A firm that builds small pumps and geared drives for a large appliance maker needs a small 24 V brushless DC motor with its driver built in. It must turn as soon as it has power, run either way and report its speed. The appliance maker reopens the price every year, so this is a cheap product. It must suit automatic production and fit the existing mounts, pinions and harness without rework.

The motors work indoors in dry, clean housings, most bolted to an aluminium plate of at least 80 x 80 x 2 mm. A few sit on plastic and run briefly.

The maker is a small-motor works with presswork, turning, grinding, moulding, die casting, winding, plating and board assembly. Its suppliers cover powder parts, forgings, extrusions, rubber, magnets, bearings and connectors.

| Need | Target or limit |
|---|---|
| Volume | 200,000 a year |
| Supply | 24 V DC, 1.25 A at most; 6 W at rated torque |
| Free speed | 8,700 rpm, both ways |
| Torque | 4.9 mN m rated, 18 mN m at stall; shaft and its joints hold 20 mN m |
| Duty, 40 °C room | Continuous on the plate; 4 minutes from cold on plastic |
| Room | 27 mm across; 24 mm behind the mounting face, over the plug; leads run on |
| Mass | 40 g with leads |
| Shaft loads | 3 N sideways, 2 mm from the tip; 50 N inward while a pinion is pressed on |
| Output shaft | Round, 2 mm +0/-0.01, 11.5 ± 0.5 mm out of the face |
| Mount | Six M2 threads on a 15 mm circle; pilot 6.2 mm across, 1.5 mm high, for a hole chamfered 0.5 mm; screws enter up to 2 mm, at 0.2 N m |
| Harness | Five-way plug, 1.0 mm pitch: supply, ground, PWM speed, direction, speed pulse (nine a turn) |

---

**What the shaft and the room ask for**

The side load acts 9.5 mm in front of the mounting face. With bearings about 18 mm apart, the front one carries 3 x 28.1 / 17.95 = 4.7 N and the rear one 1.7 N. The pinion press pushes 50 N through the rotor toward the rear.

Depth is tight. Customer screws take the first 2 mm and the plug takes the last few, so winding, magnet and driver share what lies between.

**Rotor inside or outside**

An outer rotor gives more torque for its length, but its winding sits on a central post. A steel post of 8 mm with a 5.2 mm bore, 10 mm long, has about 7 K/W. At the 3 W of loss worked out below, that adds 21 K. An aluminium post would conduct better, but the turning rotor would still need a second, fixed shell within the 27 mm to keep the leads off it. I put the rotor inside and bond the stator to the can, which is housing, mount and heat path in one.

The speed pulse settles the poles. Three Hall latches give three pulses per electrical turn, so nine a turn needs three pole pairs. Six poles go with nine teeth, each wound directly.

**Torque from a 7 mm stack**

The stack is fourteen 0.5 mm laminations, 22.75 mm outside and 11 mm in the bore. A bonded neodymium ring of 10.4 x 7 x 8 mm leaves a 0.3 mm air gap, with about 0.5 T in it by estimate.

Each tooth takes 147 turns of 0.125 mm wire, three coils in series to a phase. Two phases give 2 x 2 x 441 x 0.5 T x 7 mm x 5.2 mm = 32 mN m/A. Winding factor, skew and end leakage bring that to about 24. A turn is about 25 mm long, so six coils in series come to about 30 ohms. Stall is then 24 / 30 = 0.8 A and 19 mN m, or about 18 after friction, with the winding cold. At 82 °C it has about 37 ohms, which leaves about 15.

Straight poles would cog at 18 detents a turn. I skew the magnet by 20 degrees along the stack, exactly one detent, and accept a loss of about 4.5% of the torque. Skewing the laminations would do the same, but it would twist the slots that the winding needle must enter.

**Insulating the slots without losing copper**

Moulded slot liners would have to be about 0.8 mm thick, so I use 0.2 mm polyester film. A PBT-GF30 plate covers each end of the stack. Three 0.96 mm dowels per plate stand in radial slots of 1.0 x 1.2 mm. The slots' flanks centre and clock the plate, and their length allows for moulding shrinkage.

The front plate's six feet stand on the can's front wall and set the stator's depth. The coils then start 2.25 mm behind the face, clear of a screw that enters 2 mm.

**One drawn can**

At 200,000 a year a drawn can beats a turned housing, which needs a long cycle and throws away most of its bar. The can is 0.7 mm DC01 steel, zinc plated, 24.2 mm across with a 24.4 mm band at the mouth.

Sheet of 0.7 mm is too thin for an M2 thread, and welded nuts would add six pieces. I draw a collar from each hole's own metal, for 1.1 mm in all. Behind the chamfered mouth that leaves 2.5 full turns. A torque of 0.2 N m pulls about 0.2 / (0.2 x 0.002) = 500 N, or 80 MPa over the thread's cylinder.

The 0.5 mm rear cover presses 0.05 mm tight into the can's mouth and stands on a ledge 0.25 mm wide. Mouth and ledge line up the two bearings. Four stakes of the rim hold the cover. At 50 N, four sections of 1.4 x 0.7 mm see 13 MPa in shear.

**Bushes, not ball bearings**

The front bush has 2.75 mm of straight bore, so 4.7 N gives 0.85 MPa. At 8,700 rpm the surface runs at 0.91 m/s, and the product is 0.78 MPa m/s. Oil-filled sintered bronze usually takes about 1.8. Ball bearings would cost more and need preload, so two identical flanged bushes win.

The shaft is hardened 420 stainless. Its bending stress at the front bush is 30.4 N mm / 0.774 mm³ = 39 MPa. A slightly larger seat in the middle grips core and spacers, which pass over the journals untouched.

Can, cover and bushes add up their tolerances along the axis. The rear spacer therefore has a 0.4 mm gap in front of it and is pressed to a measured depth, which sets 0.2 mm of end play. Graphite nylon washers run between spacers and flanges. The magnet overhangs the stack more at the rear, which draws the rotor forward against its washer.

**The driver and its heat**

The driver is a ring board of 22.6 mm behind the coils. Three latches on its front face read the magnet's end. Sensorless control would save them, but it starts poorly under load. A fixed-function motor chip commutates, follows the PWM and direction leads, and limits current to 1.1 A, so nothing has to be programmed.

At rated torque the motor takes 0.24 A x 24 V = 5.8 W. At about 5,700 rpm it gives 2.9 W, so about 3 W stays as heat. On the plate, at an estimated 10 K/W, the can reaches 70 °C. The bond round the stack and a silicone bead round the board carry heat to the can. On plastic, at an estimated 28 K/W, it would pass 120 °C, so a thermistor stops the bridge at 85 °C.

**Wires and plug**

Four brass pins in the rear insulator take the three phase starts and the star point, and are soldered through the board. Coil links run round the outside of the front insulator's walls. The bought header stands in a window of the cover, at least 0.65 mm clear. Two pegs beside it, melted over the board, take the plug's pull.

**Order of assembly and service**

1. Press in both bushes and size their bores in place.
2. Stack, insulate, wind and varnish the stator, then bond it into the can, clocked to the rim notch.
3. Insert the rotor and press on the rear spacer to set the end play.
4. Add the board, stake its pegs, solder the pins and lay the bead through the open mouth.
5. Add the rear washer and the cover, stake the rim, then fit plug and label.

The plug comes off; the motor itself is replaced whole. The can also has a plain hole and two dimples in its face.

**Check against the brief**

- Volume: presswork, moulding, powder parts and automatic winding suit 200,000 a year. Price: not costed.
- Room: met, 24.4 mm across and 21.2 mm deep over the plug.
- Mass: met by estimate at 34 g: housing 12, stator 14, driver 1.5, rotor 5, leads the rest.
- Supply: 5.8 W rated and 0.8 A stalled by calculation; to be tested, also during reversal.
- Free speed and rated torque: to be tested. 24 V / 0.024 V s gives 9,500 rpm before friction and driver losses, which should leave about 8,700. Turning at power-up isn't shown: the PWM lead's pull-up and the chip's default are to be worked out.
- Stall torque: to be tested; about 18 mN m cold leaves no margin, and 15 warm is a miss. Unless the buyer accepts 18 as a cold figure, the coils need thicker wire and the slots room for it.
- Joints at 20 mN m: the shaft sees only 13 MPa, and the core's press fit holds about 280 mN m (60 MPa, friction 0.1); the magnet's glue and the stator bond are to be tested.
- Side load: met in stress (39 MPa, fatigue strength over 250) and bearing load (0.78 of 1.8 MPa m/s); bush wear is to be tested.
- 50 N press: the stakes hold, with 13 MPa in shear and about 50 in bending against a yield of at least 140; the rear spacer's grip and the thin cover's bending are to be tested. The shaft's rear end is nominally flush with the rear boss, so an anvil there can take the load.
- Duty on metal, and 4 minutes on plastic: to be tested. The estimate on plastic is about five minutes.
- Shaft: met, ground to 1.990–1.996 mm and 11.5 mm out, less up to 0.28 mm of end play.
- Mount: circle, pilot and screw depth met, the last nominally, with only 0.25 mm left before the coils, whose wound height needs a limit; thread strength to be tested. If the short threads strip, the collars must be longer or the sheet thicker.
- Harness: five ways, pitch and signals met by layout; the buyer must confirm the plug's make (JST SH) and pin order; the chip's pins and strap values must be checked against its datasheet before boards are ordered.

The motor has no seals, which only a dry, clean place allows. The can has no room for an electrolytic capacitor, so the supply ripple is to be tested.

design.py (build123d, millimetres) builds the pieces and their assembly, and ends with product, the parts list, where each made piece names the folder of its shop programs. Its other words: bodies: what moves as one, the first standing still; joins: how the copies of a body hold; joints: a tree, each at 0 in the pose drawn; cables: drawn only; order: each copy with the way it comes from, and how far; show: about six seconds of the product at work; stands: false if it is held, hung or bolted down; mounted: what a wall, door or bench holds; set: formed after fitting; in_place: wound, tied or threaded where it sits; yearly: how many are made in a year; spec: the ratings, loads, sizes and flows of such a product; drives: what moves each axis; tolerances: datums, sizes and fits that matter, by piece.

FILE: design.py
"""24 V brushless DC motor, 24 x 19, with its driver inside the can.

Pieces are built about the motor's axis, z. Depths run from the front face toward the rear, and angles count from the plug.
"""
import math

from build123d import *


# Can
SHEET = 0.7
CAN_D, CAN_L, CAN_CORNER = 24.2, 18.0, 1.0
BAND_D, BAND_AT, BAND_RAMP = 24.4, 15.6, 0.2
BOSS_D, BOSS_BORE, BOSS_H, BOSS_ROOT, BOSS_LIP = 6.2, 5.2, 1.5, 0.3, 0.15
BOSS_THROAT = 0.3  # restruck tight, so that the boss grips its bush over 1.4
MOUNT_D, MOUNT_PITCH, MOUNT_CIRCLE, MOUNTS, MOUNT_START, MOUNT_MOUTH = 2.0, 0.4, 15.0, 6, 30, 0.1  # M2 mounting threads
COLLAR_D, COLLAR_H = 2.65, 0.4  # drawn from the hole's own metal: 2.75 turns of thread, for screws that enter 2 at most and take 0.2 N m
MARK_CIRCLE, PLAIN_HOLE_D = 17.5, 1.7
DIMPLE_R, DIMPLE_DEPTH, DIMPLES, DIMPLE_START = 1.5, 0.3, 2, 60
NOTCH_W, NOTCH_DEPTH = 2.0, 2.0
STAKE_W, STAKE_DEPTH, STAKES, STAKE_START = 1.6, 0.4, 4, 45
LUG_W, STAKE_REACH = 1.4, 0.45  # what a stake lays over the cover's shoulder
MOUTH_D, LEAD_IN, LEAD_IN_L = 23.6, 0.15, 0.4  # seat of the cover, and the tapers that lead cover and stator in
CAN_BORE = CAN_D - 2 * SHEET
SEAT_AT = BAND_AT + BAND_RAMP

# Rear cover
BODY_L = 19.0
COVER_SHEET, COVER_CORNER, SHOULDER_AT, SKIRT_CHAMFER = 0.5, 0.8, 17.5, 0.1
COVER_D = MOUTH_D + 0.05  # the can's mouth centres the cover and its ledge squares it, which lines up the two bushes
PANEL_D, PANEL_FOOT_D, PANEL_ROOT = 18.8, 20.8, 0.3
WINDOW_W, WINDOW_FROM, WINDOW_CORNER = 8.4, 6.3, 0.5  # 0.65 or more clear of the header all round
FILM, DISC_D, DISC_HOLE, DISC_FLAT = 0.1, 17.4, 7.6, WINDOW_FROM

# Label
LABEL_L, LABEL_W, LABEL_AT, LABEL_CORNER = 20.0, 10.0, 3.0, 0.8

# Bushes
BUSH_D, BUSH_SUNK, BUSH_MOUTH, BUSH_CHAMFER = 5.24, 0.3, 0.45, 0.2
BUSH_BORE = 2.02  # as sized in its boss: 0.03 over the shaft, which lets a bush stand 0.5 degrees out of line
BUSH_OIL = "synthetic bearing oil ISO VG 32, 20% by volume"  # held in the pores for life
FLANGE_D, FLANGE_H, FLANGE_ROOT = 7.4, 1.5, 0.2
BUSH_NOSE = SHEET + BOSS_H - BUSH_SUNK

# Stator
TEETH, LAMINATIONS, LAMINATION_T, STACK_AT = 9, 14, 0.5, 4.6
STATOR_D, STATOR_BORE = CAN_BORE - 0.05, 11.0  # it slides in and is bonded, so the can keeps its size
TOOTH_W, SHOE_AT, YOKE_AT, SLOT_MOUTH, SLOT_CORNER = 1.2, 6.2, 9.2, 1.3, 0.25
LOCK_D, LOCK_HOLE, LOCK_H, LOCK_CIRCLE, LOCKS, LOCK_START = 0.82, 0.8, 0.25, 20.2, 3, 20
GROOVE_D, GROOVES, GROOVE_START = 1.0, 3, 100
DOWELS, DOWEL_START = 3, 60  # the insulators' dowels stand on the interlocks' circle
DOWEL_SLOT_W, DOWEL_SLOT_L = 1.0, 1.2  # three radial slots centre and clock an insulator, and leave it free to shrink more or less
TOOTH_PITCH = 360 / TEETH
TOOTH_START = TOOTH_PITCH / 2
TOOTH_ANGLES = [TOOTH_START + k * TOOTH_PITCH for k in range(TEETH)]
STACK_L = LAMINATIONS * LAMINATION_T
STACK_END = STACK_AT + STACK_L

# Insulators and winding
INSULATOR_D, PLATE, DRAFT = 22.6, 1.0, 0.5
LINER = 0.2  # film lines the slots, since liners of glass-filled plastic would have to be 0.8 thick
DOWEL_D, DOWEL_L, DOWEL_CHAMFER = 0.96, 1.5, 0.2
PILOT_CHAMFER = 0.4  # the front insulator's rim leads the stack past the can's ledge
GATE_FLAT_AT = INSULATOR_D / 2 - 0.6  # the gate lies on a flat of the rim, where a vestige of 0.5 stays clear of the can
CHEEK_AT, CHEEK_H = 5.6, 2.15
WALL_T, WALL_W, WALL_GAP, FRONT_WALL_H, REAR_WALL_H = 1.2, 1.7, 1.9, 2.4, 2.6
FOOT_ANGLES, FOOT_W = (60, 180, 300), 1.0  # the feet are narrower than their walls, so that a pair straddles a dimple
PIN_D, PIN_L, PIN_DEPTH, PIN_CHAMFER, PIN_HOLE, PIN_CIRCLE = 0.8, 3.7, 1.4, 0.1, 0.79, 20.0
POST_D, POST_H, POST_CORNER = 2.2, 1.9, 1.0
PHASE_ANGLES, STAR_ANGLE = (220, 260, 300), 60
PEG_D, PEG_CHAMFER, PEG_HEAD_D, PEG_HEAD_H = 1.0, 0.2, 1.8, 0.5  # staked hot over the board, the pegs take the plug's pull
COIL_TURNS, COIL_COPPER, COIL_WIRE = 147, 0.125, 0.14  # bare, and over the enamel
COIL_INNER, COIL_OUTER, COIL_BEND = 1.15, 1.35, 0.3  # leaves a lane of 0.7 for the winding needle
PIN_ANGLES = (*PHASE_ANGLES, STAR_ANGLE)
BOBBIN_W, COIL_FROM, COIL_TO = TOOTH_W + 2 * LINER, SHOE_AT + LINER, YOKE_AT - LINER

# Rotor
SHAFT_D, SHAFT_OUT, SHAFT_CHAMFER = 1.99, 11.5, 0.25
SHAFT_L, SEAT_D, SEAT_LEAD = 32.0, 2.015, 0.2  # the seat is 2 s6, in bores of H7
JOURNAL_LIMITS, SEAT_LIMITS = [0, 0.006], [-0.001, 0.005]  # the output stays within 2 +0/-0.01, and the seat within s6
ROTOR_BORE, CORE_D, CORE_CHAMFER, LAND = 2.0, 6.9, 0.3, 0.15
MAGNET_D, MAGNET_BORE, MAGNET_L, MAGNET_CHAMFER, POLES = 10.4, 7.0, 8.0, 0.15, 6
SKEW = 360 / math.lcm(TEETH, POLES)  # along the stack the poles twist by one detent, toward rising angles at the rear, which cancels the cogging
MAGNET_AHEAD = 0.2  # the rest of its overhang is at the rear: the latches read it, and it draws the rotor forward
SPACER_D, SPACER_CHAMFER = 3.2, 0.1
SETTING_GAP = 0.4  # room for the rear spacer to take up the tolerances of can, cover and bushes
WASHER_D, WASHER_BORE, WASHER_T, END_PLAY = 4.0, 2.1, 0.25, 0.2
FRONT_THRUST = SHEET + FLANGE_H
REAR_THRUST = BODY_L - COVER_SHEET - FLANGE_H
FRONT_SPACER_AT = FRONT_THRUST + WASHER_T
MAGNET_AT = STACK_AT - MAGNET_AHEAD
REAR_SPACER_AT = MAGNET_AT + MAGNET_L + SETTING_GAP
REAR_WASHER_AT = REAR_THRUST - END_PLAY - WASHER_T
FRONT_SPACER_L = MAGNET_AT - FRONT_SPACER_AT
REAR_SPACER_L = REAR_WASHER_AT - REAR_SPACER_AT

# Driver board
BOARD_D, BOARD_HOLE, BOARD_T, BOARD_PIN_HOLE, BOARD_PEG_HOLE = 22.6, 4.0, 0.8, 1.0, 1.1
HALL_CIRCLE, HALL_SLOTS = 9.2, (80, 0, 280)  # phases U, V, W; 18 mT there, and a latch needs 4 at most
HALL_ANGLES = [slot + SKEW / 2 for slot in HALL_SLOTS]  # the latches read the rear end of the twisted poles
BOARD_AT = STACK_END + REAR_WALL_H

# Connector: JST SH, five ways, top entry
WAYS, WAY_PITCH, PLUG_AT = 5, 1.0, 8.4
HEADER_W, HEADER_T, HEADER_H, HEADER_FLOOR = 7.0, 2.9, 4.25, 1.2
PLUG_W, PLUG_NOSE_T, PLUG_T, PLUG_L, PLUG_PLAY = 6.0, 1.9, 2.8, 5.0, 0.02
EAR_SPAN, EAR_L, LANCE_W, LANCE_AT = 7.0, 1.2, 0.5, 3.45
KEY_W, KEY_T = 0.3, 0.6  # polarising ribs
BLADE_W, BLADE_T, BLADE_H, BLADE_PLAY, TAIL_L, TAIL_H = 0.6, 0.2, 3.0, 0.2, 2.2, 0.3
CONTACT_W, CONTACT_T, CONTACT_L, CONTACT_AT = 0.7, 1.3, 3.9, 0.4
TAB_W, TAB_T, TAB_H, TAB_AT = 1.2, 0.2, 1.8, 0.75  # solder tabs, which take the plug's pull
LEAD_D = 0.8
HEADER_AT = BOARD_AT + BOARD_T
TAB_PLACES = [side * (HEADER_W - TAB_T) / 2 for side in (-1, 1)]

ROLL = 30
AXIS_HEIGHT = BAND_D / 2
MOTOR = Location(Plane((0, 0, AXIS_HEIGHT), x_dir=(0, 0, 1), z_dir=(1, 0, 0))) * Rot(Z=ROLL)

ON_BASE = (Align.CENTER, Align.CENTER, Align.MIN)
FROM_X = (Align.MIN, Align.CENTER, Align.MIN)


def turned(x, y, angle):
    c, s = math.cos(math.radians(angle)), math.sin(math.radians(angle))
    return x * c - y * s, x * s + y * c


def outline(corners, plane=Plane.XY):
    """A sketch through corners (x, y), rounded where they are (x, y, radius)."""
    points = [corner[:2] for corner in corners]
    clockwise = sum(a[0] * b[1] - a[1] * b[0] for a, b in zip(points, points[1:] + points[:1])) < 0
    with BuildSketch() as sketch:
        Polygon(*(points[::-1] if clockwise else points), align=None)
        for x, y, *radius in corners:
            if radius:
                fillet(sketch.vertices().sort_by_distance((x, y, 0))[0], radius[0])
    return plane * sketch.sketch


def section(corners):
    """A half section (radius, depth) to revolve about the axis."""
    return outline(corners, Plane.XZ)


def at_angles(angles, radius=0, depth=0):
    return [Rot(Z=angle) * Pos(radius, 0, depth) for angle in angles]


def rims(part, diameter):
    """The round edges of that diameter, from the front to the rear."""
    return part.edges().filter_by(GeomType.CIRCLE).filter_by(lambda edge: abs(2 * edge.radius - diameter) < 1e-4).sort_by(Axis.Z)


def beside_slot(x, off=0.0):
    """The point at x along a tooth that lies off short of the slot's centre line."""
    half = math.radians(TOOTH_PITCH / 2)
    return x, x * math.tan(half) - off / math.cos(half)


def both_sides(half):
    """Corners given along one tooth, and their mirror image on the next, for the slot that lies on the x axis."""
    side = [(*turned(x, y, -TOOTH_PITCH / 2), *radius) for x, y, *radius in half]
    return side + [(x, -y, *radius) for x, y, *radius in reversed(side) if abs(y) > 1e-6]


def slot_corners(lining=0.0, corner=SLOT_CORNER):
    """A winding slot with its mouth, lined by that much."""
    shoe, flank, yoke = SHOE_AT + lining, TOOTH_W / 2 + lining, YOKE_AT - lining
    radius = (corner,) if corner else ()
    return both_sides([beside_slot(STATOR_BORE / 2 - 1, SLOT_MOUTH / 2), beside_slot(shoe, SLOT_MOUTH / 2), (shoe, flank, *radius), (yoke, flank, *radius), (*beside_slot(yoke), *radius)])


# A peg stands on the wall at each side of the header.
PEG_PLACES = [turned(COIL_TO + WALL_T / 2, side * (WALL_GAP + WALL_W) / 2, side * TOOTH_START) for side in (-1, 1)]
CAN_OUTSIDE = [(BOSS_D / 2, 0, BOSS_ROOT), (CAN_D / 2, 0, CAN_CORNER), (CAN_D / 2, BAND_AT), (BAND_D / 2, SEAT_AT)]
CAN_INSIDE = [(BOSS_BORE / 2, SHEET, BOSS_THROAT), (CAN_BORE / 2, SHEET, CAN_CORNER - SHEET), (CAN_BORE / 2, SEAT_AT - LEAD_IN_L),
              (CAN_BORE / 2 + LEAD_IN, SEAT_AT), (MOUTH_D / 2, SEAT_AT), (MOUTH_D / 2, CAN_L - LEAD_IN_L), (MOUTH_D / 2 + LEAD_IN, CAN_L)]
COVER_OUTSIDE = [(BOSS_D / 2, BODY_L, BOSS_ROOT), (PANEL_D / 2, BODY_L, PANEL_ROOT + COVER_SHEET), (PANEL_FOOT_D / 2, SHOULDER_AT, PANEL_ROOT), (COVER_D / 2, SHOULDER_AT, COVER_CORNER)]
PANEL_INSET = COVER_SHEET * math.tan(math.atan2(BODY_L - SHOULDER_AT, (PANEL_FOOT_D - PANEL_D) / 2) / 2)
PANEL_AT, SKIRT_BORE = BODY_L - COVER_SHEET, COVER_D - 2 * COVER_SHEET
COVER_INSIDE = [(BOSS_BORE / 2, PANEL_AT, BOSS_THROAT), (PANEL_D / 2 - PANEL_INSET, PANEL_AT, PANEL_ROOT),
                (PANEL_FOOT_D / 2 - PANEL_INSET, SHOULDER_AT - COVER_SHEET, PANEL_ROOT + COVER_SHEET), (SKIRT_BORE / 2, SHOULDER_AT - COVER_SHEET, COVER_CORNER - COVER_SHEET)]
DIMPLE_CENTRES = at_angles([DIMPLE_START + k * 360 / DIMPLES for k in range(DIMPLES)], MARK_CIRCLE / 2, DIMPLE_DEPTH - DIMPLE_R)
MOUNT_PLACES = at_angles([MOUNT_START + k * 360 / MOUNTS for k in range(MOUNTS)], MOUNT_CIRCLE / 2)


def dimple_bump():
    """What a dimple raises inside the can, about the dimple's centre."""
    with BuildPart() as bump:
        Sphere(DIMPLE_R + SHEET)
        split(bisect_by=Plane.XY.offset(DIMPLE_R - DIMPLE_DEPTH + SHEET / 2))
    return bump.part


def make_can(staked=True):
    with BuildPart() as can:
        revolve(section([(BOSS_D / 2, -BOSS_H, BOSS_LIP), *CAN_OUTSIDE, (BAND_D / 2, CAN_L), *CAN_INSIDE[::-1], (BOSS_BORE / 2, -BOSS_H)]), Axis.Z)
        with Locations(*MOUNT_PLACES):
            Cylinder(COLLAR_D / 2, SHEET + COLLAR_H, align=ON_BASE)
            Hole(MOUNT_D / 2, SHEET + COLLAR_H)
        chamfer(rims(can, MOUNT_D).group_by(Axis.Z)[0], MOUNT_MOUTH)
        with Locations((MARK_CIRCLE / 2, 0)):
            Hole(PLAIN_HOLE_D / 2, SHEET)
        with Locations(*DIMPLE_CENTRES):
            add(dimple_bump())
            Sphere(DIMPLE_R, mode=Mode.SUBTRACT)
        with Locations((CAN_BORE / 2 - SHEET, 0, CAN_L - NOTCH_DEPTH)):
            Box(4 * SHEET, NOTCH_W, NOTCH_DEPTH, align=FROM_X, mode=Mode.SUBTRACT)
        if staked:
            # The rim is driven down and inward, over the cover's shoulder.
            lug = section([(MOUTH_D / 2 - STAKE_REACH, SHOULDER_AT - COVER_CORNER), (BAND_D / 2, SHOULDER_AT - COVER_CORNER), (BAND_D / 2, CAN_L), (MOUTH_D / 2 - STAKE_REACH, CAN_L)])
            lug -= section([(0, SEAT_AT), (COVER_D / 2, SEAT_AT), COVER_OUTSIDE[-1], (0, SHOULDER_AT)])
            sweep_angle = math.degrees(LUG_W / (MOUTH_D / 2))
            for k in range(STAKES):
                revolve(lug.rotate(Axis.Z, STAKE_START + k * 360 / STAKES - sweep_angle / 2), Axis.Z, sweep_angle)
            with Locations((0, 0, CAN_L - STAKE_DEPTH)), PolarLocations(MOUTH_D / 2, STAKES, STAKE_START):
                Box(4 * STAKE_REACH, STAKE_W, STAKE_DEPTH, align=ON_BASE, mode=Mode.SUBTRACT)
    return can.part


def make_rear_cover():
    boss_end = BODY_L + BOSS_H
    with BuildPart() as cover:
        revolve(section([(BOSS_D / 2, boss_end, BOSS_LIP), *COVER_OUTSIDE, (COVER_D / 2, SEAT_AT), (SKIRT_BORE / 2, SEAT_AT), *COVER_INSIDE[::-1], (BOSS_BORE / 2, boss_end)]), Axis.Z)
        chamfer(rims(cover, COVER_D)[0], SKIRT_CHAMFER)
        with BuildSketch():
            with Locations((WINDOW_FROM, 0)):
                RectangleRounded(COVER_D / 2, WINDOW_W, WINDOW_CORNER, align=(Align.MIN, Align.CENTER))
        extrude(amount=boss_end, mode=Mode.SUBTRACT)
    return cover.part


def make_insulating_disc():
    with BuildPart() as disc:
        with BuildSketch():
            Circle(DISC_D / 2)
            Circle(DISC_HOLE / 2, mode=Mode.SUBTRACT)
            with Locations((DISC_FLAT, 0)):
                Rectangle(DISC_D, DISC_D, align=(Align.MIN, Align.CENTER), mode=Mode.SUBTRACT)
        extrude(amount=FILM)
    return disc.part


def make_label():
    wrap = math.degrees(LABEL_L / (CAN_D / 2 + FILM / 2))
    with BuildPart() as label:
        with BuildSketch(Plane.XZ.rotated((0, 0, -wrap / 2))):
            with Locations((CAN_D / 2, 0)):
                Rectangle(FILM, LABEL_W, align=Align.MIN)
        revolve(axis=Axis.Z, revolution_arc=wrap)
        fillet(label.edges().sort_by(SortBy.LENGTH)[:4], LABEL_CORNER)
    return label.part


BUSH_SECTION = [(BUSH_BORE / 2, BUSH_MOUTH - BUSH_NOSE), (BUSH_BORE / 2 + BUSH_MOUTH, -BUSH_NOSE), (BUSH_D / 2 - BUSH_CHAMFER, -BUSH_NOSE), (BUSH_D / 2, BUSH_CHAMFER - BUSH_NOSE),
                (BUSH_D / 2, 0, FLANGE_ROOT), (FLANGE_D / 2, 0), (FLANGE_D / 2, FLANGE_H), (BUSH_BORE / 2 + BUSH_CHAMFER, FLANGE_H), (BUSH_BORE / 2, FLANGE_H - BUSH_CHAMFER)]


def make_bush():
    with BuildPart() as bush:
        revolve(section(BUSH_SECTION), Axis.Z)
    return bush.part


def lamination_sketch():
    with BuildSketch() as sketch:
        Circle(STATOR_D / 2)
        Circle(STATOR_BORE / 2, mode=Mode.SUBTRACT)
        with PolarLocations(0, TEETH):
            add(outline(slot_corners()), mode=Mode.SUBTRACT)
        with PolarLocations(STATOR_D / 2, GROOVES, GROOVE_START):
            Circle(GROOVE_D / 2, mode=Mode.SUBTRACT)
        with PolarLocations(LOCK_CIRCLE / 2, DOWELS, DOWEL_START):
            SlotOverall(DOWEL_SLOT_L, DOWEL_SLOT_W, mode=Mode.SUBTRACT)
    return sketch.sketch


def make_lamination():
    with BuildPart() as lamination:
        extrude(lamination_sketch(), LAMINATION_T)
        # Half-sheared pegs grip in the pits of the lamination in front.
        with Locations((0, 0, -LOCK_H)), PolarLocations(LOCK_CIRCLE / 2, LOCKS, LOCK_START):
            Cylinder(LOCK_D / 2, LOCK_H, align=ON_BASE)
        with Locations((0, 0, LAMINATION_T)), PolarLocations(LOCK_CIRCLE / 2, LOCKS, LOCK_START):
            Hole(LOCK_HOLE / 2, LOCK_H)
    return lamination.part


def make_end_lamination():
    with BuildPart() as lamination:
        extrude(lamination_sketch(), LAMINATION_T)
        with PolarLocations(LOCK_CIRCLE / 2, LOCKS, LOCK_START):
            Hole(LOCK_HOLE / 2)
    return lamination.part


def make_slot_liner():
    """The folded film in the slot that lies on the x axis; it ends at the slot's mouth."""
    with BuildPart() as liner:
        extrude(outline(slot_corners()[1:-1] + slot_corners(LINER, SLOT_CORNER - LINER)[-2:0:-1]), STACK_L)
    return liner.part


def wall_pair(height, width=WALL_W):
    """The two walls that keep a coil off the yoke; the wire passes between them. A narrower pair keeps their outer faces."""
    with BuildPart() as walls:
        with BuildSketch(Plane.XY.offset(PLATE)):
            with Locations((COIL_TO + WALL_T / 2, 0)), GridLocations(0, WALL_GAP + 2 * WALL_W - width, 1, 2):
                Rectangle(WALL_T, width)
        extrude(amount=height - PLATE, taper=DRAFT)
    return walls.part


def insulator_body(wall_height):
    """The plate that covers one end of the stack (z = 0) and the liners' edges, with dowels below and coil cheeks above."""
    cheek = [beside_slot(CHEEK_AT, SLOT_MOUTH / 2), beside_slot(COIL_FROM, SLOT_MOUTH / 2)]
    with BuildPart() as body:
        with BuildSketch():
            Circle(INSULATOR_D / 2)
            with Locations((GATE_FLAT_AT, 0)):
                Rectangle(INSULATOR_D, INSULATOR_D, align=(Align.MIN, Align.CENTER), mode=Mode.SUBTRACT)
            with PolarLocations(0, TEETH):
                add(outline(slot_corners(LINER, 0)), mode=Mode.SUBTRACT)
            RegularPolygon(CHEEK_AT, TEETH, major_radius=False, mode=Mode.SUBTRACT)
        extrude(amount=PLATE)
        # The wire bends over round edges.
        with BuildSketch(*[Plane.YZ.rotated((0, 0, angle)).offset(COIL_FROM) for angle in TOOTH_ANGLES]):
            with Locations((0, PLATE)):
                Rectangle(BOBBIN_W, 2 * COIL_BEND)
            RectangleRounded(BOBBIN_W, 2 * PLATE, COIL_BEND, mode=Mode.SUBTRACT)
        extrude(amount=COIL_TO - COIL_FROM, mode=Mode.SUBTRACT)
        with Locations((0, 0, -DOWEL_L)), PolarLocations(LOCK_CIRCLE / 2, DOWELS, DOWEL_START):
            Cylinder(DOWEL_D / 2, DOWEL_L, align=ON_BASE)
        chamfer(body.edges().group_by(Axis.Z)[0], DOWEL_CHAMFER)
        with BuildSketch(Plane.XY.offset(PLATE)):
            with PolarLocations(0, TEETH, TOOTH_START):
                add(outline(cheek + [(x, -y) for x, y in reversed(cheek)]))
        extrude(amount=CHEEK_H - PLATE, taper=DRAFT)
        with PolarLocations(0, TEETH, TOOTH_START):
            add(wall_pair(wall_height))
    return body.part


def make_front_insulator():
    with BuildPart() as insulator:
        add(insulator_body(FRONT_WALL_H))
        chamfer(rims(insulator, INSULATOR_D)[-1], PILOT_CHAMFER)
        # Three pairs of walls go on as feet to the can's front wall, clear of the collars and dimples.
        with Locations(*at_angles(FOOT_ANGLES)):
            add(wall_pair(STACK_AT - SHEET, FOOT_W))
    return insulator.part


def make_rear_insulator(staked=True):
    back = COIL_TO - PIN_CIRCLE / 2
    with BuildPart() as insulator:
        add(insulator_body(REAR_WALL_H))
        with BuildSketch(Plane.XY.offset(PLATE)):
            with Locations(*at_angles(PIN_ANGLES, PIN_CIRCLE / 2)):
                add(outline([(back, -POST_D / 2), (POST_D / 2, -POST_D / 2, POST_CORNER), (POST_D / 2, POST_D / 2, POST_CORNER), (back, POST_D / 2)]))
        extrude(amount=POST_H - PLATE)
        with Locations(*at_angles(PIN_ANGLES, PIN_CIRCLE / 2, POST_H)):
            Hole(PIN_HOLE / 2, PIN_DEPTH)
        with Locations((0, 0, REAR_WALL_H)), Locations(*PEG_PLACES):
            Cylinder(PEG_D / 2, BOARD_T, align=ON_BASE)
        # Each peg's end is melted down into a head of the same volume.
        end_d = PEG_HEAD_D if staked else PEG_D
        with Locations((0, 0, REAR_WALL_H + BOARD_T)), Locations(*PEG_PLACES):
            Cylinder(end_d / 2, PEG_HEAD_H * (PEG_HEAD_D / end_d) ** 2, align=ON_BASE)
        chamfer(insulator.edges().group_by(Axis.Z)[-1], PEG_CHAMFER)
    return insulator.part


def make_coil():
    """The winding of one tooth, which lies along x."""
    length = STACK_L + 2 * PLATE
    with BuildPart() as coil:
        for x, build in ((COIL_FROM, COIL_INNER), (COIL_TO, COIL_OUTER)):
            with BuildSketch(Plane.YZ.offset(x)):
                RectangleRounded(BOBBIN_W + 2 * build, length + 2 * build, COIL_BEND + build)
        loft(ruled=True)
        with BuildSketch(Plane.YZ):
            RectangleRounded(BOBBIN_W, length, COIL_BEND)
        extrude(amount=YOKE_AT, mode=Mode.SUBTRACT)
    return coil.part


def make_coil_pin():
    with BuildPart() as pin:
        Cylinder(PIN_D / 2, PIN_L, align=ON_BASE)
        chamfer(rims(pin, PIN_D), PIN_CHAMFER)
    return pin.part


# The seat for core and spacers stands a little over the journals, which pass through their bores untouched.
SHAFT_PROFILE = [(SHAFT_D / 2, -SHAFT_OUT), (SHAFT_D / 2, FRONT_SPACER_AT), (SEAT_D / 2, FRONT_SPACER_AT + SEAT_LEAD),
                 (SEAT_D / 2, REAR_WASHER_AT - SEAT_LEAD), (SHAFT_D / 2, REAR_WASHER_AT), (SHAFT_D / 2, SHAFT_L - SHAFT_OUT)]


def make_shaft():
    with BuildPart() as shaft:
        revolve(section([(0, -SHAFT_OUT), *SHAFT_PROFILE, (0, SHAFT_L - SHAFT_OUT)]), Axis.Z)
        ends = rims(shaft, SHAFT_D)
        chamfer([ends[0], ends[-1]], SHAFT_CHAMFER)
    return shaft.part


def ring(outside, bore, length, edge=0.0):
    with BuildPart() as part:
        Cylinder(outside / 2, length, align=ON_BASE)
        Hole(bore / 2)
        if edge:
            chamfer(part.edges().filter_by(GeomType.CIRCLE), edge)
    return part.part


# Each chamfer ends in a flat, so that the powder punches have no feather edge.
CORE_END = [(ROTOR_BORE / 2, CORE_CHAMFER), (ROTOR_BORE / 2 + LAND, CORE_CHAMFER), (ROTOR_BORE / 2 + LAND + CORE_CHAMFER, 0),
            (CORE_D / 2 - LAND - CORE_CHAMFER, 0), (CORE_D / 2 - LAND, CORE_CHAMFER), (CORE_D / 2, CORE_CHAMFER)]
CORE_SECTION = CORE_END + [(r, MAGNET_L - z) for r, z in reversed(CORE_END)]


def make_rotor_core():
    with BuildPart() as core:
        revolve(section(CORE_SECTION), Axis.Z)
    return core.part


def make_magnet_ring():
    return ring(MAGNET_D, MAGNET_BORE, MAGNET_L, MAGNET_CHAMFER)


def make_front_spacer():
    return ring(SPACER_D, ROTOR_BORE, FRONT_SPACER_L, SPACER_CHAMFER)


def make_rear_spacer():
    return ring(SPACER_D, ROTOR_BORE, REAR_SPACER_L, SPACER_CHAMFER)


def make_thrust_washer():
    return ring(WASHER_D, WASHER_BORE, WASHER_T)


def make_driver_board():
    with BuildPart() as board:
        Cylinder(BOARD_D / 2, BOARD_T, align=ON_BASE)
        Hole(BOARD_HOLE / 2)
        with Locations(*at_angles(PIN_ANGLES, PIN_CIRCLE / 2)):
            Hole(BOARD_PIN_HOLE / 2)
        with Locations(*PEG_PLACES):
            Hole(BOARD_PEG_HOLE / 2)
    return board.part


def plug_nose(play=0.0):
    with BuildSketch() as nose:
        Rectangle(PLUG_NOSE_T + 2 * play, PLUG_W - 2 * KEY_W + 2 * play)
        with Locations(((KEY_T - PLUG_NOSE_T) / 2, 0)):
            Rectangle(KEY_T + 2 * play, PLUG_W + 2 * play)
    return nose.sketch


def make_header_pin():
    with BuildPart() as pin:
        Box(BLADE_W, BLADE_T, BLADE_H, align=ON_BASE)
        Box(TAIL_L, BLADE_T, TAIL_H, align=(Align.MAX, Align.CENTER, Align.MIN))
    return pin.part


def make_header_tab():
    with BuildPart() as tab:
        Box(TAB_W, TAB_T, TAB_H, align=ON_BASE)
    return tab.part


def make_header():
    with BuildPart() as header:
        Box(HEADER_T, HEADER_W, HEADER_H, align=ON_BASE)
        extrude(Plane.XY.offset(HEADER_FLOOR) * plug_nose(PLUG_PLAY), HEADER_H, mode=Mode.SUBTRACT)
        with GridLocations(0, WAY_PITCH, 1, WAYS):
            add(make_header_pin(), mode=Mode.SUBTRACT)
        with Locations(*[(TAB_AT, y) for y in TAB_PLACES]):
            add(make_header_tab(), mode=Mode.SUBTRACT)
    return header.part


def make_plug_contact():
    with BuildPart() as contact:
        Box(CONTACT_T, CONTACT_W, CONTACT_L, align=ON_BASE)
        Box(BLADE_W, BLADE_T, BLADE_H - HEADER_FLOOR, align=ON_BASE, mode=Mode.SUBTRACT)
    return contact.part


def make_plug():
    nose_l, contact_end = HEADER_H - HEADER_FLOOR, CONTACT_AT + CONTACT_L
    with BuildPart() as plug:
        extrude(plug_nose(), nose_l)
        with Locations((0, 0, nose_l)):
            Box(PLUG_T, PLUG_W, PLUG_L - nose_l, align=ON_BASE)
        with Locations((0, 0, PLUG_L - EAR_L)):
            Box(PLUG_T, EAR_SPAN, EAR_L, align=ON_BASE)
        with GridLocations(0, WAY_PITCH, 1, WAYS):
            Box(BLADE_W + BLADE_PLAY, BLADE_T + BLADE_PLAY, CONTACT_AT, align=ON_BASE, mode=Mode.SUBTRACT)
            with Locations((0, 0, CONTACT_AT)):
                Box(CONTACT_T, CONTACT_W, CONTACT_L, align=ON_BASE, mode=Mode.SUBTRACT)
            with Locations((0, 0, contact_end)):
                Cylinder(LEAD_D / 2, PLUG_L - contact_end, align=ON_BASE, mode=Mode.SUBTRACT)
            # Windows for the contacts' lances.
            with Locations((0, 0, LANCE_AT)):
                Box(PLUG_T, LANCE_W, LANCE_W, align=(Align.MIN, Align.CENTER, Align.CENTER), mode=Mode.SUBTRACT)
    return plug.part


def placed(depth, angle=0, x=0, y=0):
    return MOTOR * Rot(Z=angle) * Pos(x, y, depth)


def spot(depth, angle=0, x=0, y=0):
    return [round(v, 3) for v in placed(depth, angle, x, y).position]


FLIPPED = Rot(X=180)
WAY_PLACES = [(k - (WAYS - 1) / 2) * WAY_PITCH for k in range(WAYS)]
PLUG_TIP = HEADER_AT + HEADER_FLOOR

if __name__ == "__main__":
    bush, lamination, coil, pin, washer = make_bush(), make_lamination(), make_coil(), make_coil_pin(), make_thrust_washer()
    liner, header_pin, header_tab, contact = make_slot_liner(), make_header_pin(), make_header_tab(), make_plug_contact()
    assembly = Compound(children=[
        placed(0) * make_can(),  # Can-1
        placed(0) * make_rear_cover(),  # Rear cover-1
        placed(LABEL_AT) * make_label(),  # Label-1
        placed(PANEL_AT - FILM) * make_insulating_disc(),  # Insulating disc-1
        placed(SHEET) * bush,  # Bush-1
        placed(PANEL_AT) * FLIPPED * bush,  # Bush-2
        placed(STACK_AT) * make_end_lamination(),  # End lamination-1
        *[placed(STACK_AT + k * LAMINATION_T) * lamination for k in range(1, LAMINATIONS)],  # Lamination
        *[placed(STACK_AT, k * TOOTH_PITCH) * liner for k in range(TEETH)],  # Slot liner
        placed(STACK_AT) * FLIPPED * make_front_insulator(),  # Front insulator-1
        placed(STACK_END) * make_rear_insulator(),  # Rear insulator-1
        *[placed(STACK_AT + STACK_L / 2, angle) * coil for angle in TOOTH_ANGLES],  # Coil
        *[placed(STACK_END + POST_H - PIN_DEPTH, angle, PIN_CIRCLE / 2) * pin for angle in PIN_ANGLES],  # Coil pin
        placed(BOARD_AT) * make_driver_board(),  # Driver board-1
        placed(HEADER_AT, x=PLUG_AT) * make_header(),  # Header-1
        *[placed(HEADER_AT, x=PLUG_AT, y=y) * header_pin for y in WAY_PLACES],  # Header pin
        *[placed(HEADER_AT, x=PLUG_AT + TAB_AT, y=y) * header_tab for y in TAB_PLACES],  # Header tab
        placed(PLUG_TIP, x=PLUG_AT) * make_plug(),  # Plug-1
        *[placed(PLUG_TIP + CONTACT_AT, x=PLUG_AT, y=y) * contact for y in WAY_PLACES],  # Plug contact
        placed(0) * make_shaft(),  # Shaft-1
        placed(MAGNET_AT) * make_rotor_core(),  # Rotor core-1
        placed(MAGNET_AT) * make_magnet_ring(),  # Magnet ring-1
        placed(FRONT_SPACER_AT) * make_front_spacer(),  # Front spacer-1
        placed(REAR_SPACER_AT) * make_rear_spacer(),  # Rear spacer-1
        placed(FRONT_THRUST) * washer,  # Thrust washer-1
        placed(REAR_WASHER_AT) * washer,  # Thrust washer-2
    ])


def copies(name, count):
    return [f"{name}-{k + 1}" for k in range(count)]


REAR, FRONT = [1, 0, 0], [-1, 0, 0]
STACK = ["End lamination-1", *copies("Lamination", LAMINATIONS - 1)]
LINERS, COILS, COIL_PINS = copies("Slot liner", TEETH), copies("Coil", TEETH), copies("Coil pin", len(PIN_ANGLES))
HEADER_METAL, CONTACTS = copies("Header pin", WAYS) + copies("Header tab", len(TAB_PLACES)), copies("Plug contact", WAYS)
HEADER = "JST BM05B-SRSS-TB header, SH 1.0, 5 ways, 1 A 50 V"
PLUG = "JST SHR-05V-S-B plug with SSH-003T contacts, 1 A 50 V"

# The leads, from yellow to red: direction, PWM, speed pulse, ground, +24 V.
LEAD_COLOURS = ("#f5cd32", "white", "#149678", "#2850a0", "#f0583c")
# The bundle's course: depth, out from the axis, sideways, twist. The leads are free, for the user's terminals
LEAD_COURSE = [(25, 9.2, -0.8, 8), (30, 10.7, -2.4, 20), (35, 11.2, -3.0, 28), (40, 10.8, -3.1, 34), (50, 8.0, -1.6, 38)]


def cable(diameter, finish, points, start=None):
    """A cable that runs smoothly through points of the frame."""
    points = [Vector(point) for point in points]
    ways = [(here - before).normalized() + (after - here).normalized() for before, here, after in zip(points, points[1:], points[2:])]
    ways = [Vector(start) if start else points[1] - points[0], *ways, points[-1] - points[-2]]
    return {"d": diameter, "finish": finish, "through": [["frame", list(point), list(way.normalized())] for point, way in zip(points, ways)]}


def lead(way, colour):
    points = [spot(depth, x=PLUG_AT, y=way) for depth in (PLUG_TIP + CONTACT_AT + CONTACT_L, PLUG_TIP + PLUG_L, PLUG_TIP + PLUG_L + 0.5)]
    for depth, out, side, twist in LEAD_COURSE:
        dx, dy = turned(0, way, twist)
        points.append(spot(depth, x=out + dx, y=side + dy))
    return cable(LEAD_D, f"{colour} plastic", points, REAR)


# Each phase runs from its pin over three teeth to the star pin. Its wire crosses from tooth to tooth behind the front insulator's walls.
PHASE_TEETH = ((220, 340, 460), (260, 140, 20), (300, 180, 60))
CROSSING_R, CROSSING_H, CROSSING_STEP = 10.7, 1.2, 0.35


def winding_wires(phase, teeth):
    wrap, rear_top = STACK_END + (POST_H + REAR_WALL_H) / 2, STACK_END + PLATE + COIL_OUTER - COIL_WIRE
    level = STACK_AT - CROSSING_H - phase * CROSSING_STEP
    on_pin = (PIN_CIRCLE - PIN_D) / 2
    wires = [[spot(wrap, teeth[0], on_pin), spot(rear_top, teeth[0], COIL_TO - COIL_WIRE)]]
    for start, end in zip(teeth, teeth[1:]):
        sense = 1 if end > start else -1
        between = [spot(level, angle, CROSSING_R) for angle in range(start + 10 * sense, end, 10 * sense)]
        wires.append([spot(level, start, COIL_TO), spot(level, start + sense, COIL_TO + WALL_T + 0.2), *between, spot(level, end - sense, COIL_TO + WALL_T + 0.2), spot(level, end, COIL_TO)])
    last = teeth[-1] % 360
    over = STACK_END + REAR_WALL_H - COIL_WIRE
    if last == STAR_ANGLE:
        wires.append([spot(rear_top, last, COIL_TO - COIL_WIRE), spot(wrap, last, on_pin)])
    else:
        sense = 1 if STAR_ANGLE > last else -1
        wires.append([spot(rear_top, last, COIL_TO - COIL_WIRE), *[spot(over, angle, COIL_TO - 0.6) for angle in range(last + 10 * sense, STAR_ANGLE, 10 * sense)],
                      spot(over, STAR_ANGLE - 2 * sense, COIL_TO), spot(wrap, STAR_ANGLE, on_pin)])
    return [cable(COIL_WIRE, "copper", points) for points in wires]


product = {
    "name": "Brushless DC motor BL-2419, 24 V, with built-in driver",
    "yearly": 200000,
    "pieces": {
        "Can": {"folder": "can", "material": "steel DC01", "finish": "zinc steel", "set": True},
        "Rear cover": {"folder": "rear_cover", "material": "steel DC01", "finish": "zinc steel"},
        "Label": {"folder": "label", "material": "PET", "finish": "white plastic"},
        "Insulating disc": {"folder": "insulating_disc", "material": "PET", "finish": "white plastic"},
        "Bush": {"folder": "bush", "material": "sintered bronze", "finish": "bronze"},
        "End lamination": {"folder": "end_lamination", "material": "electrical steel M400-50A", "finish": "steel"},
        "Lamination": {"folder": "lamination", "material": "electrical steel M400-50A", "finish": "steel"},
        "Front insulator": {"folder": "front_insulator", "material": "PBT-GF30", "finish": "black plastic"},
        "Rear insulator": {"folder": "rear_insulator", "material": "PBT-GF30", "finish": "black plastic", "set": True},
        # Only the film is bought; the inserter cuts it off the reel, folds it and pushes it into the slot
        "Slot liner": {"bought": f"polyester slot insulation film {LINER} x {STACK_L:g}", "material": "PET", "finish": "white plastic", "grams": 0.025},
        "Coil": {"bought": f"enamelled copper wire {COIL_COPPER}, class F, {COIL_TURNS} turns wound on the tooth", "material": "copper", "finish": "copper", "grams": 0.4},
        "Coil pin": {"folder": "coil_pin", "material": "brass C260", "finish": "tin"},
        "Driver board": {"folder": "driver_board", "material": "FR4", "finish": "green plastic"},
        "Header": {"bought": HEADER, "material": "PA6", "finish": "#ead9b5 plastic", "grams": 0.07},
        "Header pin": {"bought": HEADER, "material": "brass C260", "finish": "tin", "grams": 0.005},
        "Header tab": {"bought": HEADER, "material": "brass C260", "finish": "tin", "grams": 0.004},
        "Plug": {"bought": PLUG, "material": "PBT-GF30", "finish": "white plastic", "grams": 0.06},
        "Plug contact": {"bought": PLUG, "material": "phosphor bronze", "finish": "tin", "grams": 0.01},
        "Shaft": {"folder": "shaft", "material": "stainless steel 420", "finish": "stainless steel"},
        "Rotor core": {"folder": "rotor_core", "material": "sintered steel", "finish": "steel"},
        "Magnet ring": {"bought": f"bonded NdFeB ring magnet 10.4 x 7 x 8, {POLES} poles skewed {SKEW * MAGNET_L / STACK_L:.0f} degrees end to end, Br 0.75 T, 120 C, epoxy coated", "material": "NdFeB", "finish": "dark grey paint", "grams": 2.2},
        "Front spacer": {"folder": "front_spacer", "material": "brass C360", "finish": "brass"},
        "Rear spacer": {"folder": "rear_spacer", "material": "brass C360", "finish": "brass"},
        "Thrust washer": {"bought": "graphite nylon thrust washer 2.1 x 4 x 0.25", "material": "PA6", "finish": "black plastic", "grams": 0.003},
    },
    # The thrust washers are loose on the shaft and captive; they are counted with the rotor
    "bodies": {"frame": ["Can-1"], "rotor": ["Shaft-1", "Rotor core-1", "Magnet ring-1", "Front spacer-1", "Rear spacer-1", "Thrust washer-1", "Thrust washer-2"]},
    "joins": [
        ["Bush-1", "Can-1", "press"], ["Bush-2", "Rear cover-1", "press"],
        ["Rear cover-1", "Can-1", "press"], ["Can-1", "Rear cover-1", "stake"],
        ["Label-1", "Can-1", "glue"], ["Insulating disc-1", "Rear cover-1", "glue"],
        *[[a, b, "press"] for a, b in zip(STACK[1:], STACK)],
        # Retaining compound for 150 C fills the play round the stack, and takes its torque and heat to the can.
        *[[a, "Can-1", "glue"] for a in STACK],
        ["Front insulator-1", STACK[0], "glue"], ["Rear insulator-1", STACK[-1], "glue"],
        *[[a, b, "tie"] for a in COILS for b in ("Front insulator-1", "Rear insulator-1")],
        # The pins' knurled ends bite into their posts; the fit is light, so that the posts don't crack.
        *[[a, "Rear insulator-1", "press"] for a in COIL_PINS],
        *[[a, "Driver board-1", "solder"] for a in COIL_PINS + HEADER_METAL],
        ["Rear insulator-1", "Driver board-1", "stake"],
        # A bead of heat-conducting silicone round the board's rim takes the driver's heat from its ground copper to the can.
        ["Driver board-1", "Can-1", "glue"],
        # The plug holds by its contacts' springs and a friction lock, and pulls out by its ears
        ["Plug-1", "Header-1", "press"],
        ["Rotor core-1", "Shaft-1", "press"], ["Front spacer-1", "Shaft-1", "press"], ["Rear spacer-1", "Shaft-1", "press"], ["Magnet ring-1", "Rotor core-1", "glue"],
    ],
    "joints": [{"name": "shaft", "type": "hinge", "on": "frame", "moves": "rotor", "at": spot(0), "axis": REAR}],
    # 24 mN m an ampere and 30 ohms between terminals: 8700 rpm free at 24 V, 5700 rpm and 0.24 A warm at rated torque, 0.8 A at stall.
    # Rated torque leaves 3 W of heat. It is continuous up to a 40 C room with the face bolted to metal, 80 x 80 x 2 aluminium or more (10 K/W):
    # can 70 C, board 77 C, winding 82 C. On plastic it is good for five minutes from cold, and then the heat cut-out acts.
    "drives": [{"joint": "shaft", "by": ["Coil-1", "Magnet ring-1"], "rated": 0.0049, "peak": 0.018, "speed": 8700 * 6, "brake": False}],
    # +24 V, 0.24 A rated and 0.8 A stalled: from the host, by the red and blue leads (AWG 28), the plug and a diode to the motor chip U1 (35 V), its surge clamp and the latches U2 to U4.
    # +3.3 V, 2 mA: from the chip's buck stage, by tracks to the pull-ups.
    # Phases U, V, W: from the chip's bridge, by the coil pins and the winding wire to the coils and the star pin.
    # Hall latches and thermistor: by tracks to the chip, which needs no program. It commutates, holds the current to 1.1 A, and lets go after a second of stall or above 85 C.
    # Direction (yellow) and PWM (white) go to the chip; its speed pulse (green) gives nine a turn. There is no brake, fan or stop button.
    "cables": [*[lead(way, colour) for way, colour in zip(WAY_PLACES, LEAD_COLOURS)],
               *[wire for phase, teeth in enumerate(PHASE_TEETH) for wire in winding_wires(phase, teeth)]],
    "order": [
        {"group": "driver", "steps": [{"put": ["Driver board-1"]}, {"put": ["Header-1", *HEADER_METAL], "from": REAR, "travel": 6}]},
        {"group": "pinned insulator", "steps": [{"put": ["Rear insulator-1"]}, {"put": COIL_PINS, "from": REAR, "travel": 6}]},
        {"group": "stator", "steps": [
            {"put": STACK[:1]},
            *[{"put": [a], "from": REAR, "travel": 3} for a in STACK[1:]],
            {"put": ["Front insulator-1"], "from": FRONT, "travel": 8},
            {"put": LINERS, "from": REAR, "travel": 10},
            {"put": ["@pinned insulator"], "from": REAR, "travel": 8},
            {"put": COILS, "in_place": "wound"}]},
        {"group": "rotor", "steps": [
            {"put": ["Shaft-1"]},
            {"put": ["Rotor core-1"], "from": REAR, "travel": 20},
            {"put": ["Front spacer-1"], "from": FRONT, "travel": 20},
            {"put": ["Magnet ring-1"], "from": REAR, "travel": 20},
            {"put": ["Thrust washer-1"], "from": FRONT, "travel": 16}]},
        {"group": "cover", "steps": [{"put": ["Rear cover-1"]}, {"put": ["Bush-2"], "from": FRONT, "travel": 8}, {"put": ["Insulating disc-1"], "from": FRONT, "travel": 6}]},
        {"put": ["Can-1"]},
        # Each bush is pressed home on a shouldered mandrel; a burnishing pin then sizes its bore in place.
        {"put": ["Bush-1"], "from": REAR, "travel": 22},
        # The tool clocks the stator by its grooves and the can's notch, slides it in until the feet touch, and holds it while the compound sets.
        {"put": ["@stator"], "from": REAR, "travel": 24},
        {"put": ["@rotor"], "from": REAR, "travel": 32},
        # The end play is set here, to 0.08 either way: with the rotor forward and the shaft's tip on an anvil, the press takes its depth from the can's ledge
        # and from the gauged height of this motor's own cover and bush.
        {"put": ["Rear spacer-1"], "from": REAR, "travel": 12},
        # The pegs are staked, the four pins soldered and the bead laid through the open mouth.
        {"put": ["@driver"], "from": REAR, "travel": 10},
        {"put": ["Thrust washer-2"], "from": REAR, "travel": 8},
        # The tool clocks the cover by its window and the can's notch; the shaft's end guides it before the skirt meets the mouth.
        {"put": ["@cover"], "from": REAR, "travel": 8},
        {"put": ["Plug-1", *CONTACTS], "from": REAR, "travel": 8},
        {"put": ["Label-1"], "from": [0, -math.sin(math.radians(ROLL)), math.cos(math.radians(ROLL))], "travel": 8},
    ],
    "show": [{"move": {"shaft": 1440}, "seconds": 3}, {"move": {"shaft": 0}, "seconds": 3}],
    "tolerances": {"Shaft": {"datums": [[SHAFT_D / 2, 0, 0]],
                             "features": [{"at": [SHAFT_D / 2, 0, 0], "size": JOURNAL_LIMITS}, {"at": [SHAFT_D / 2, 0, PANEL_AT], "size": JOURNAL_LIMITS},
                                          {"at": [SEAT_D / 2, 0, STACK_END], "size": SEAT_LIMITS}]}},
    # In use it is bolted to its machine by the front face.
    "stands": False, "mounted": ["Can-1"],
    "spec": {"grams": 34, "volts": 24, "watts": 6, "size": [None, BAND_D, BAND_D], "mates": [["Can-1", f"PCD {MOUNT_CIRCLE:g}"]],
             "loads": [{"joint": "shaft", "newton_metres": 0.02}, {"on": "Shaft-1", "newtons": 3, "way": [0, 0, -1], "at": spot(-SHAFT_OUT + 2)},
                       {"on": "Shaft-1", "newtons": 50, "way": REAR, "at": spot(-SHAFT_OUT)}]},
}
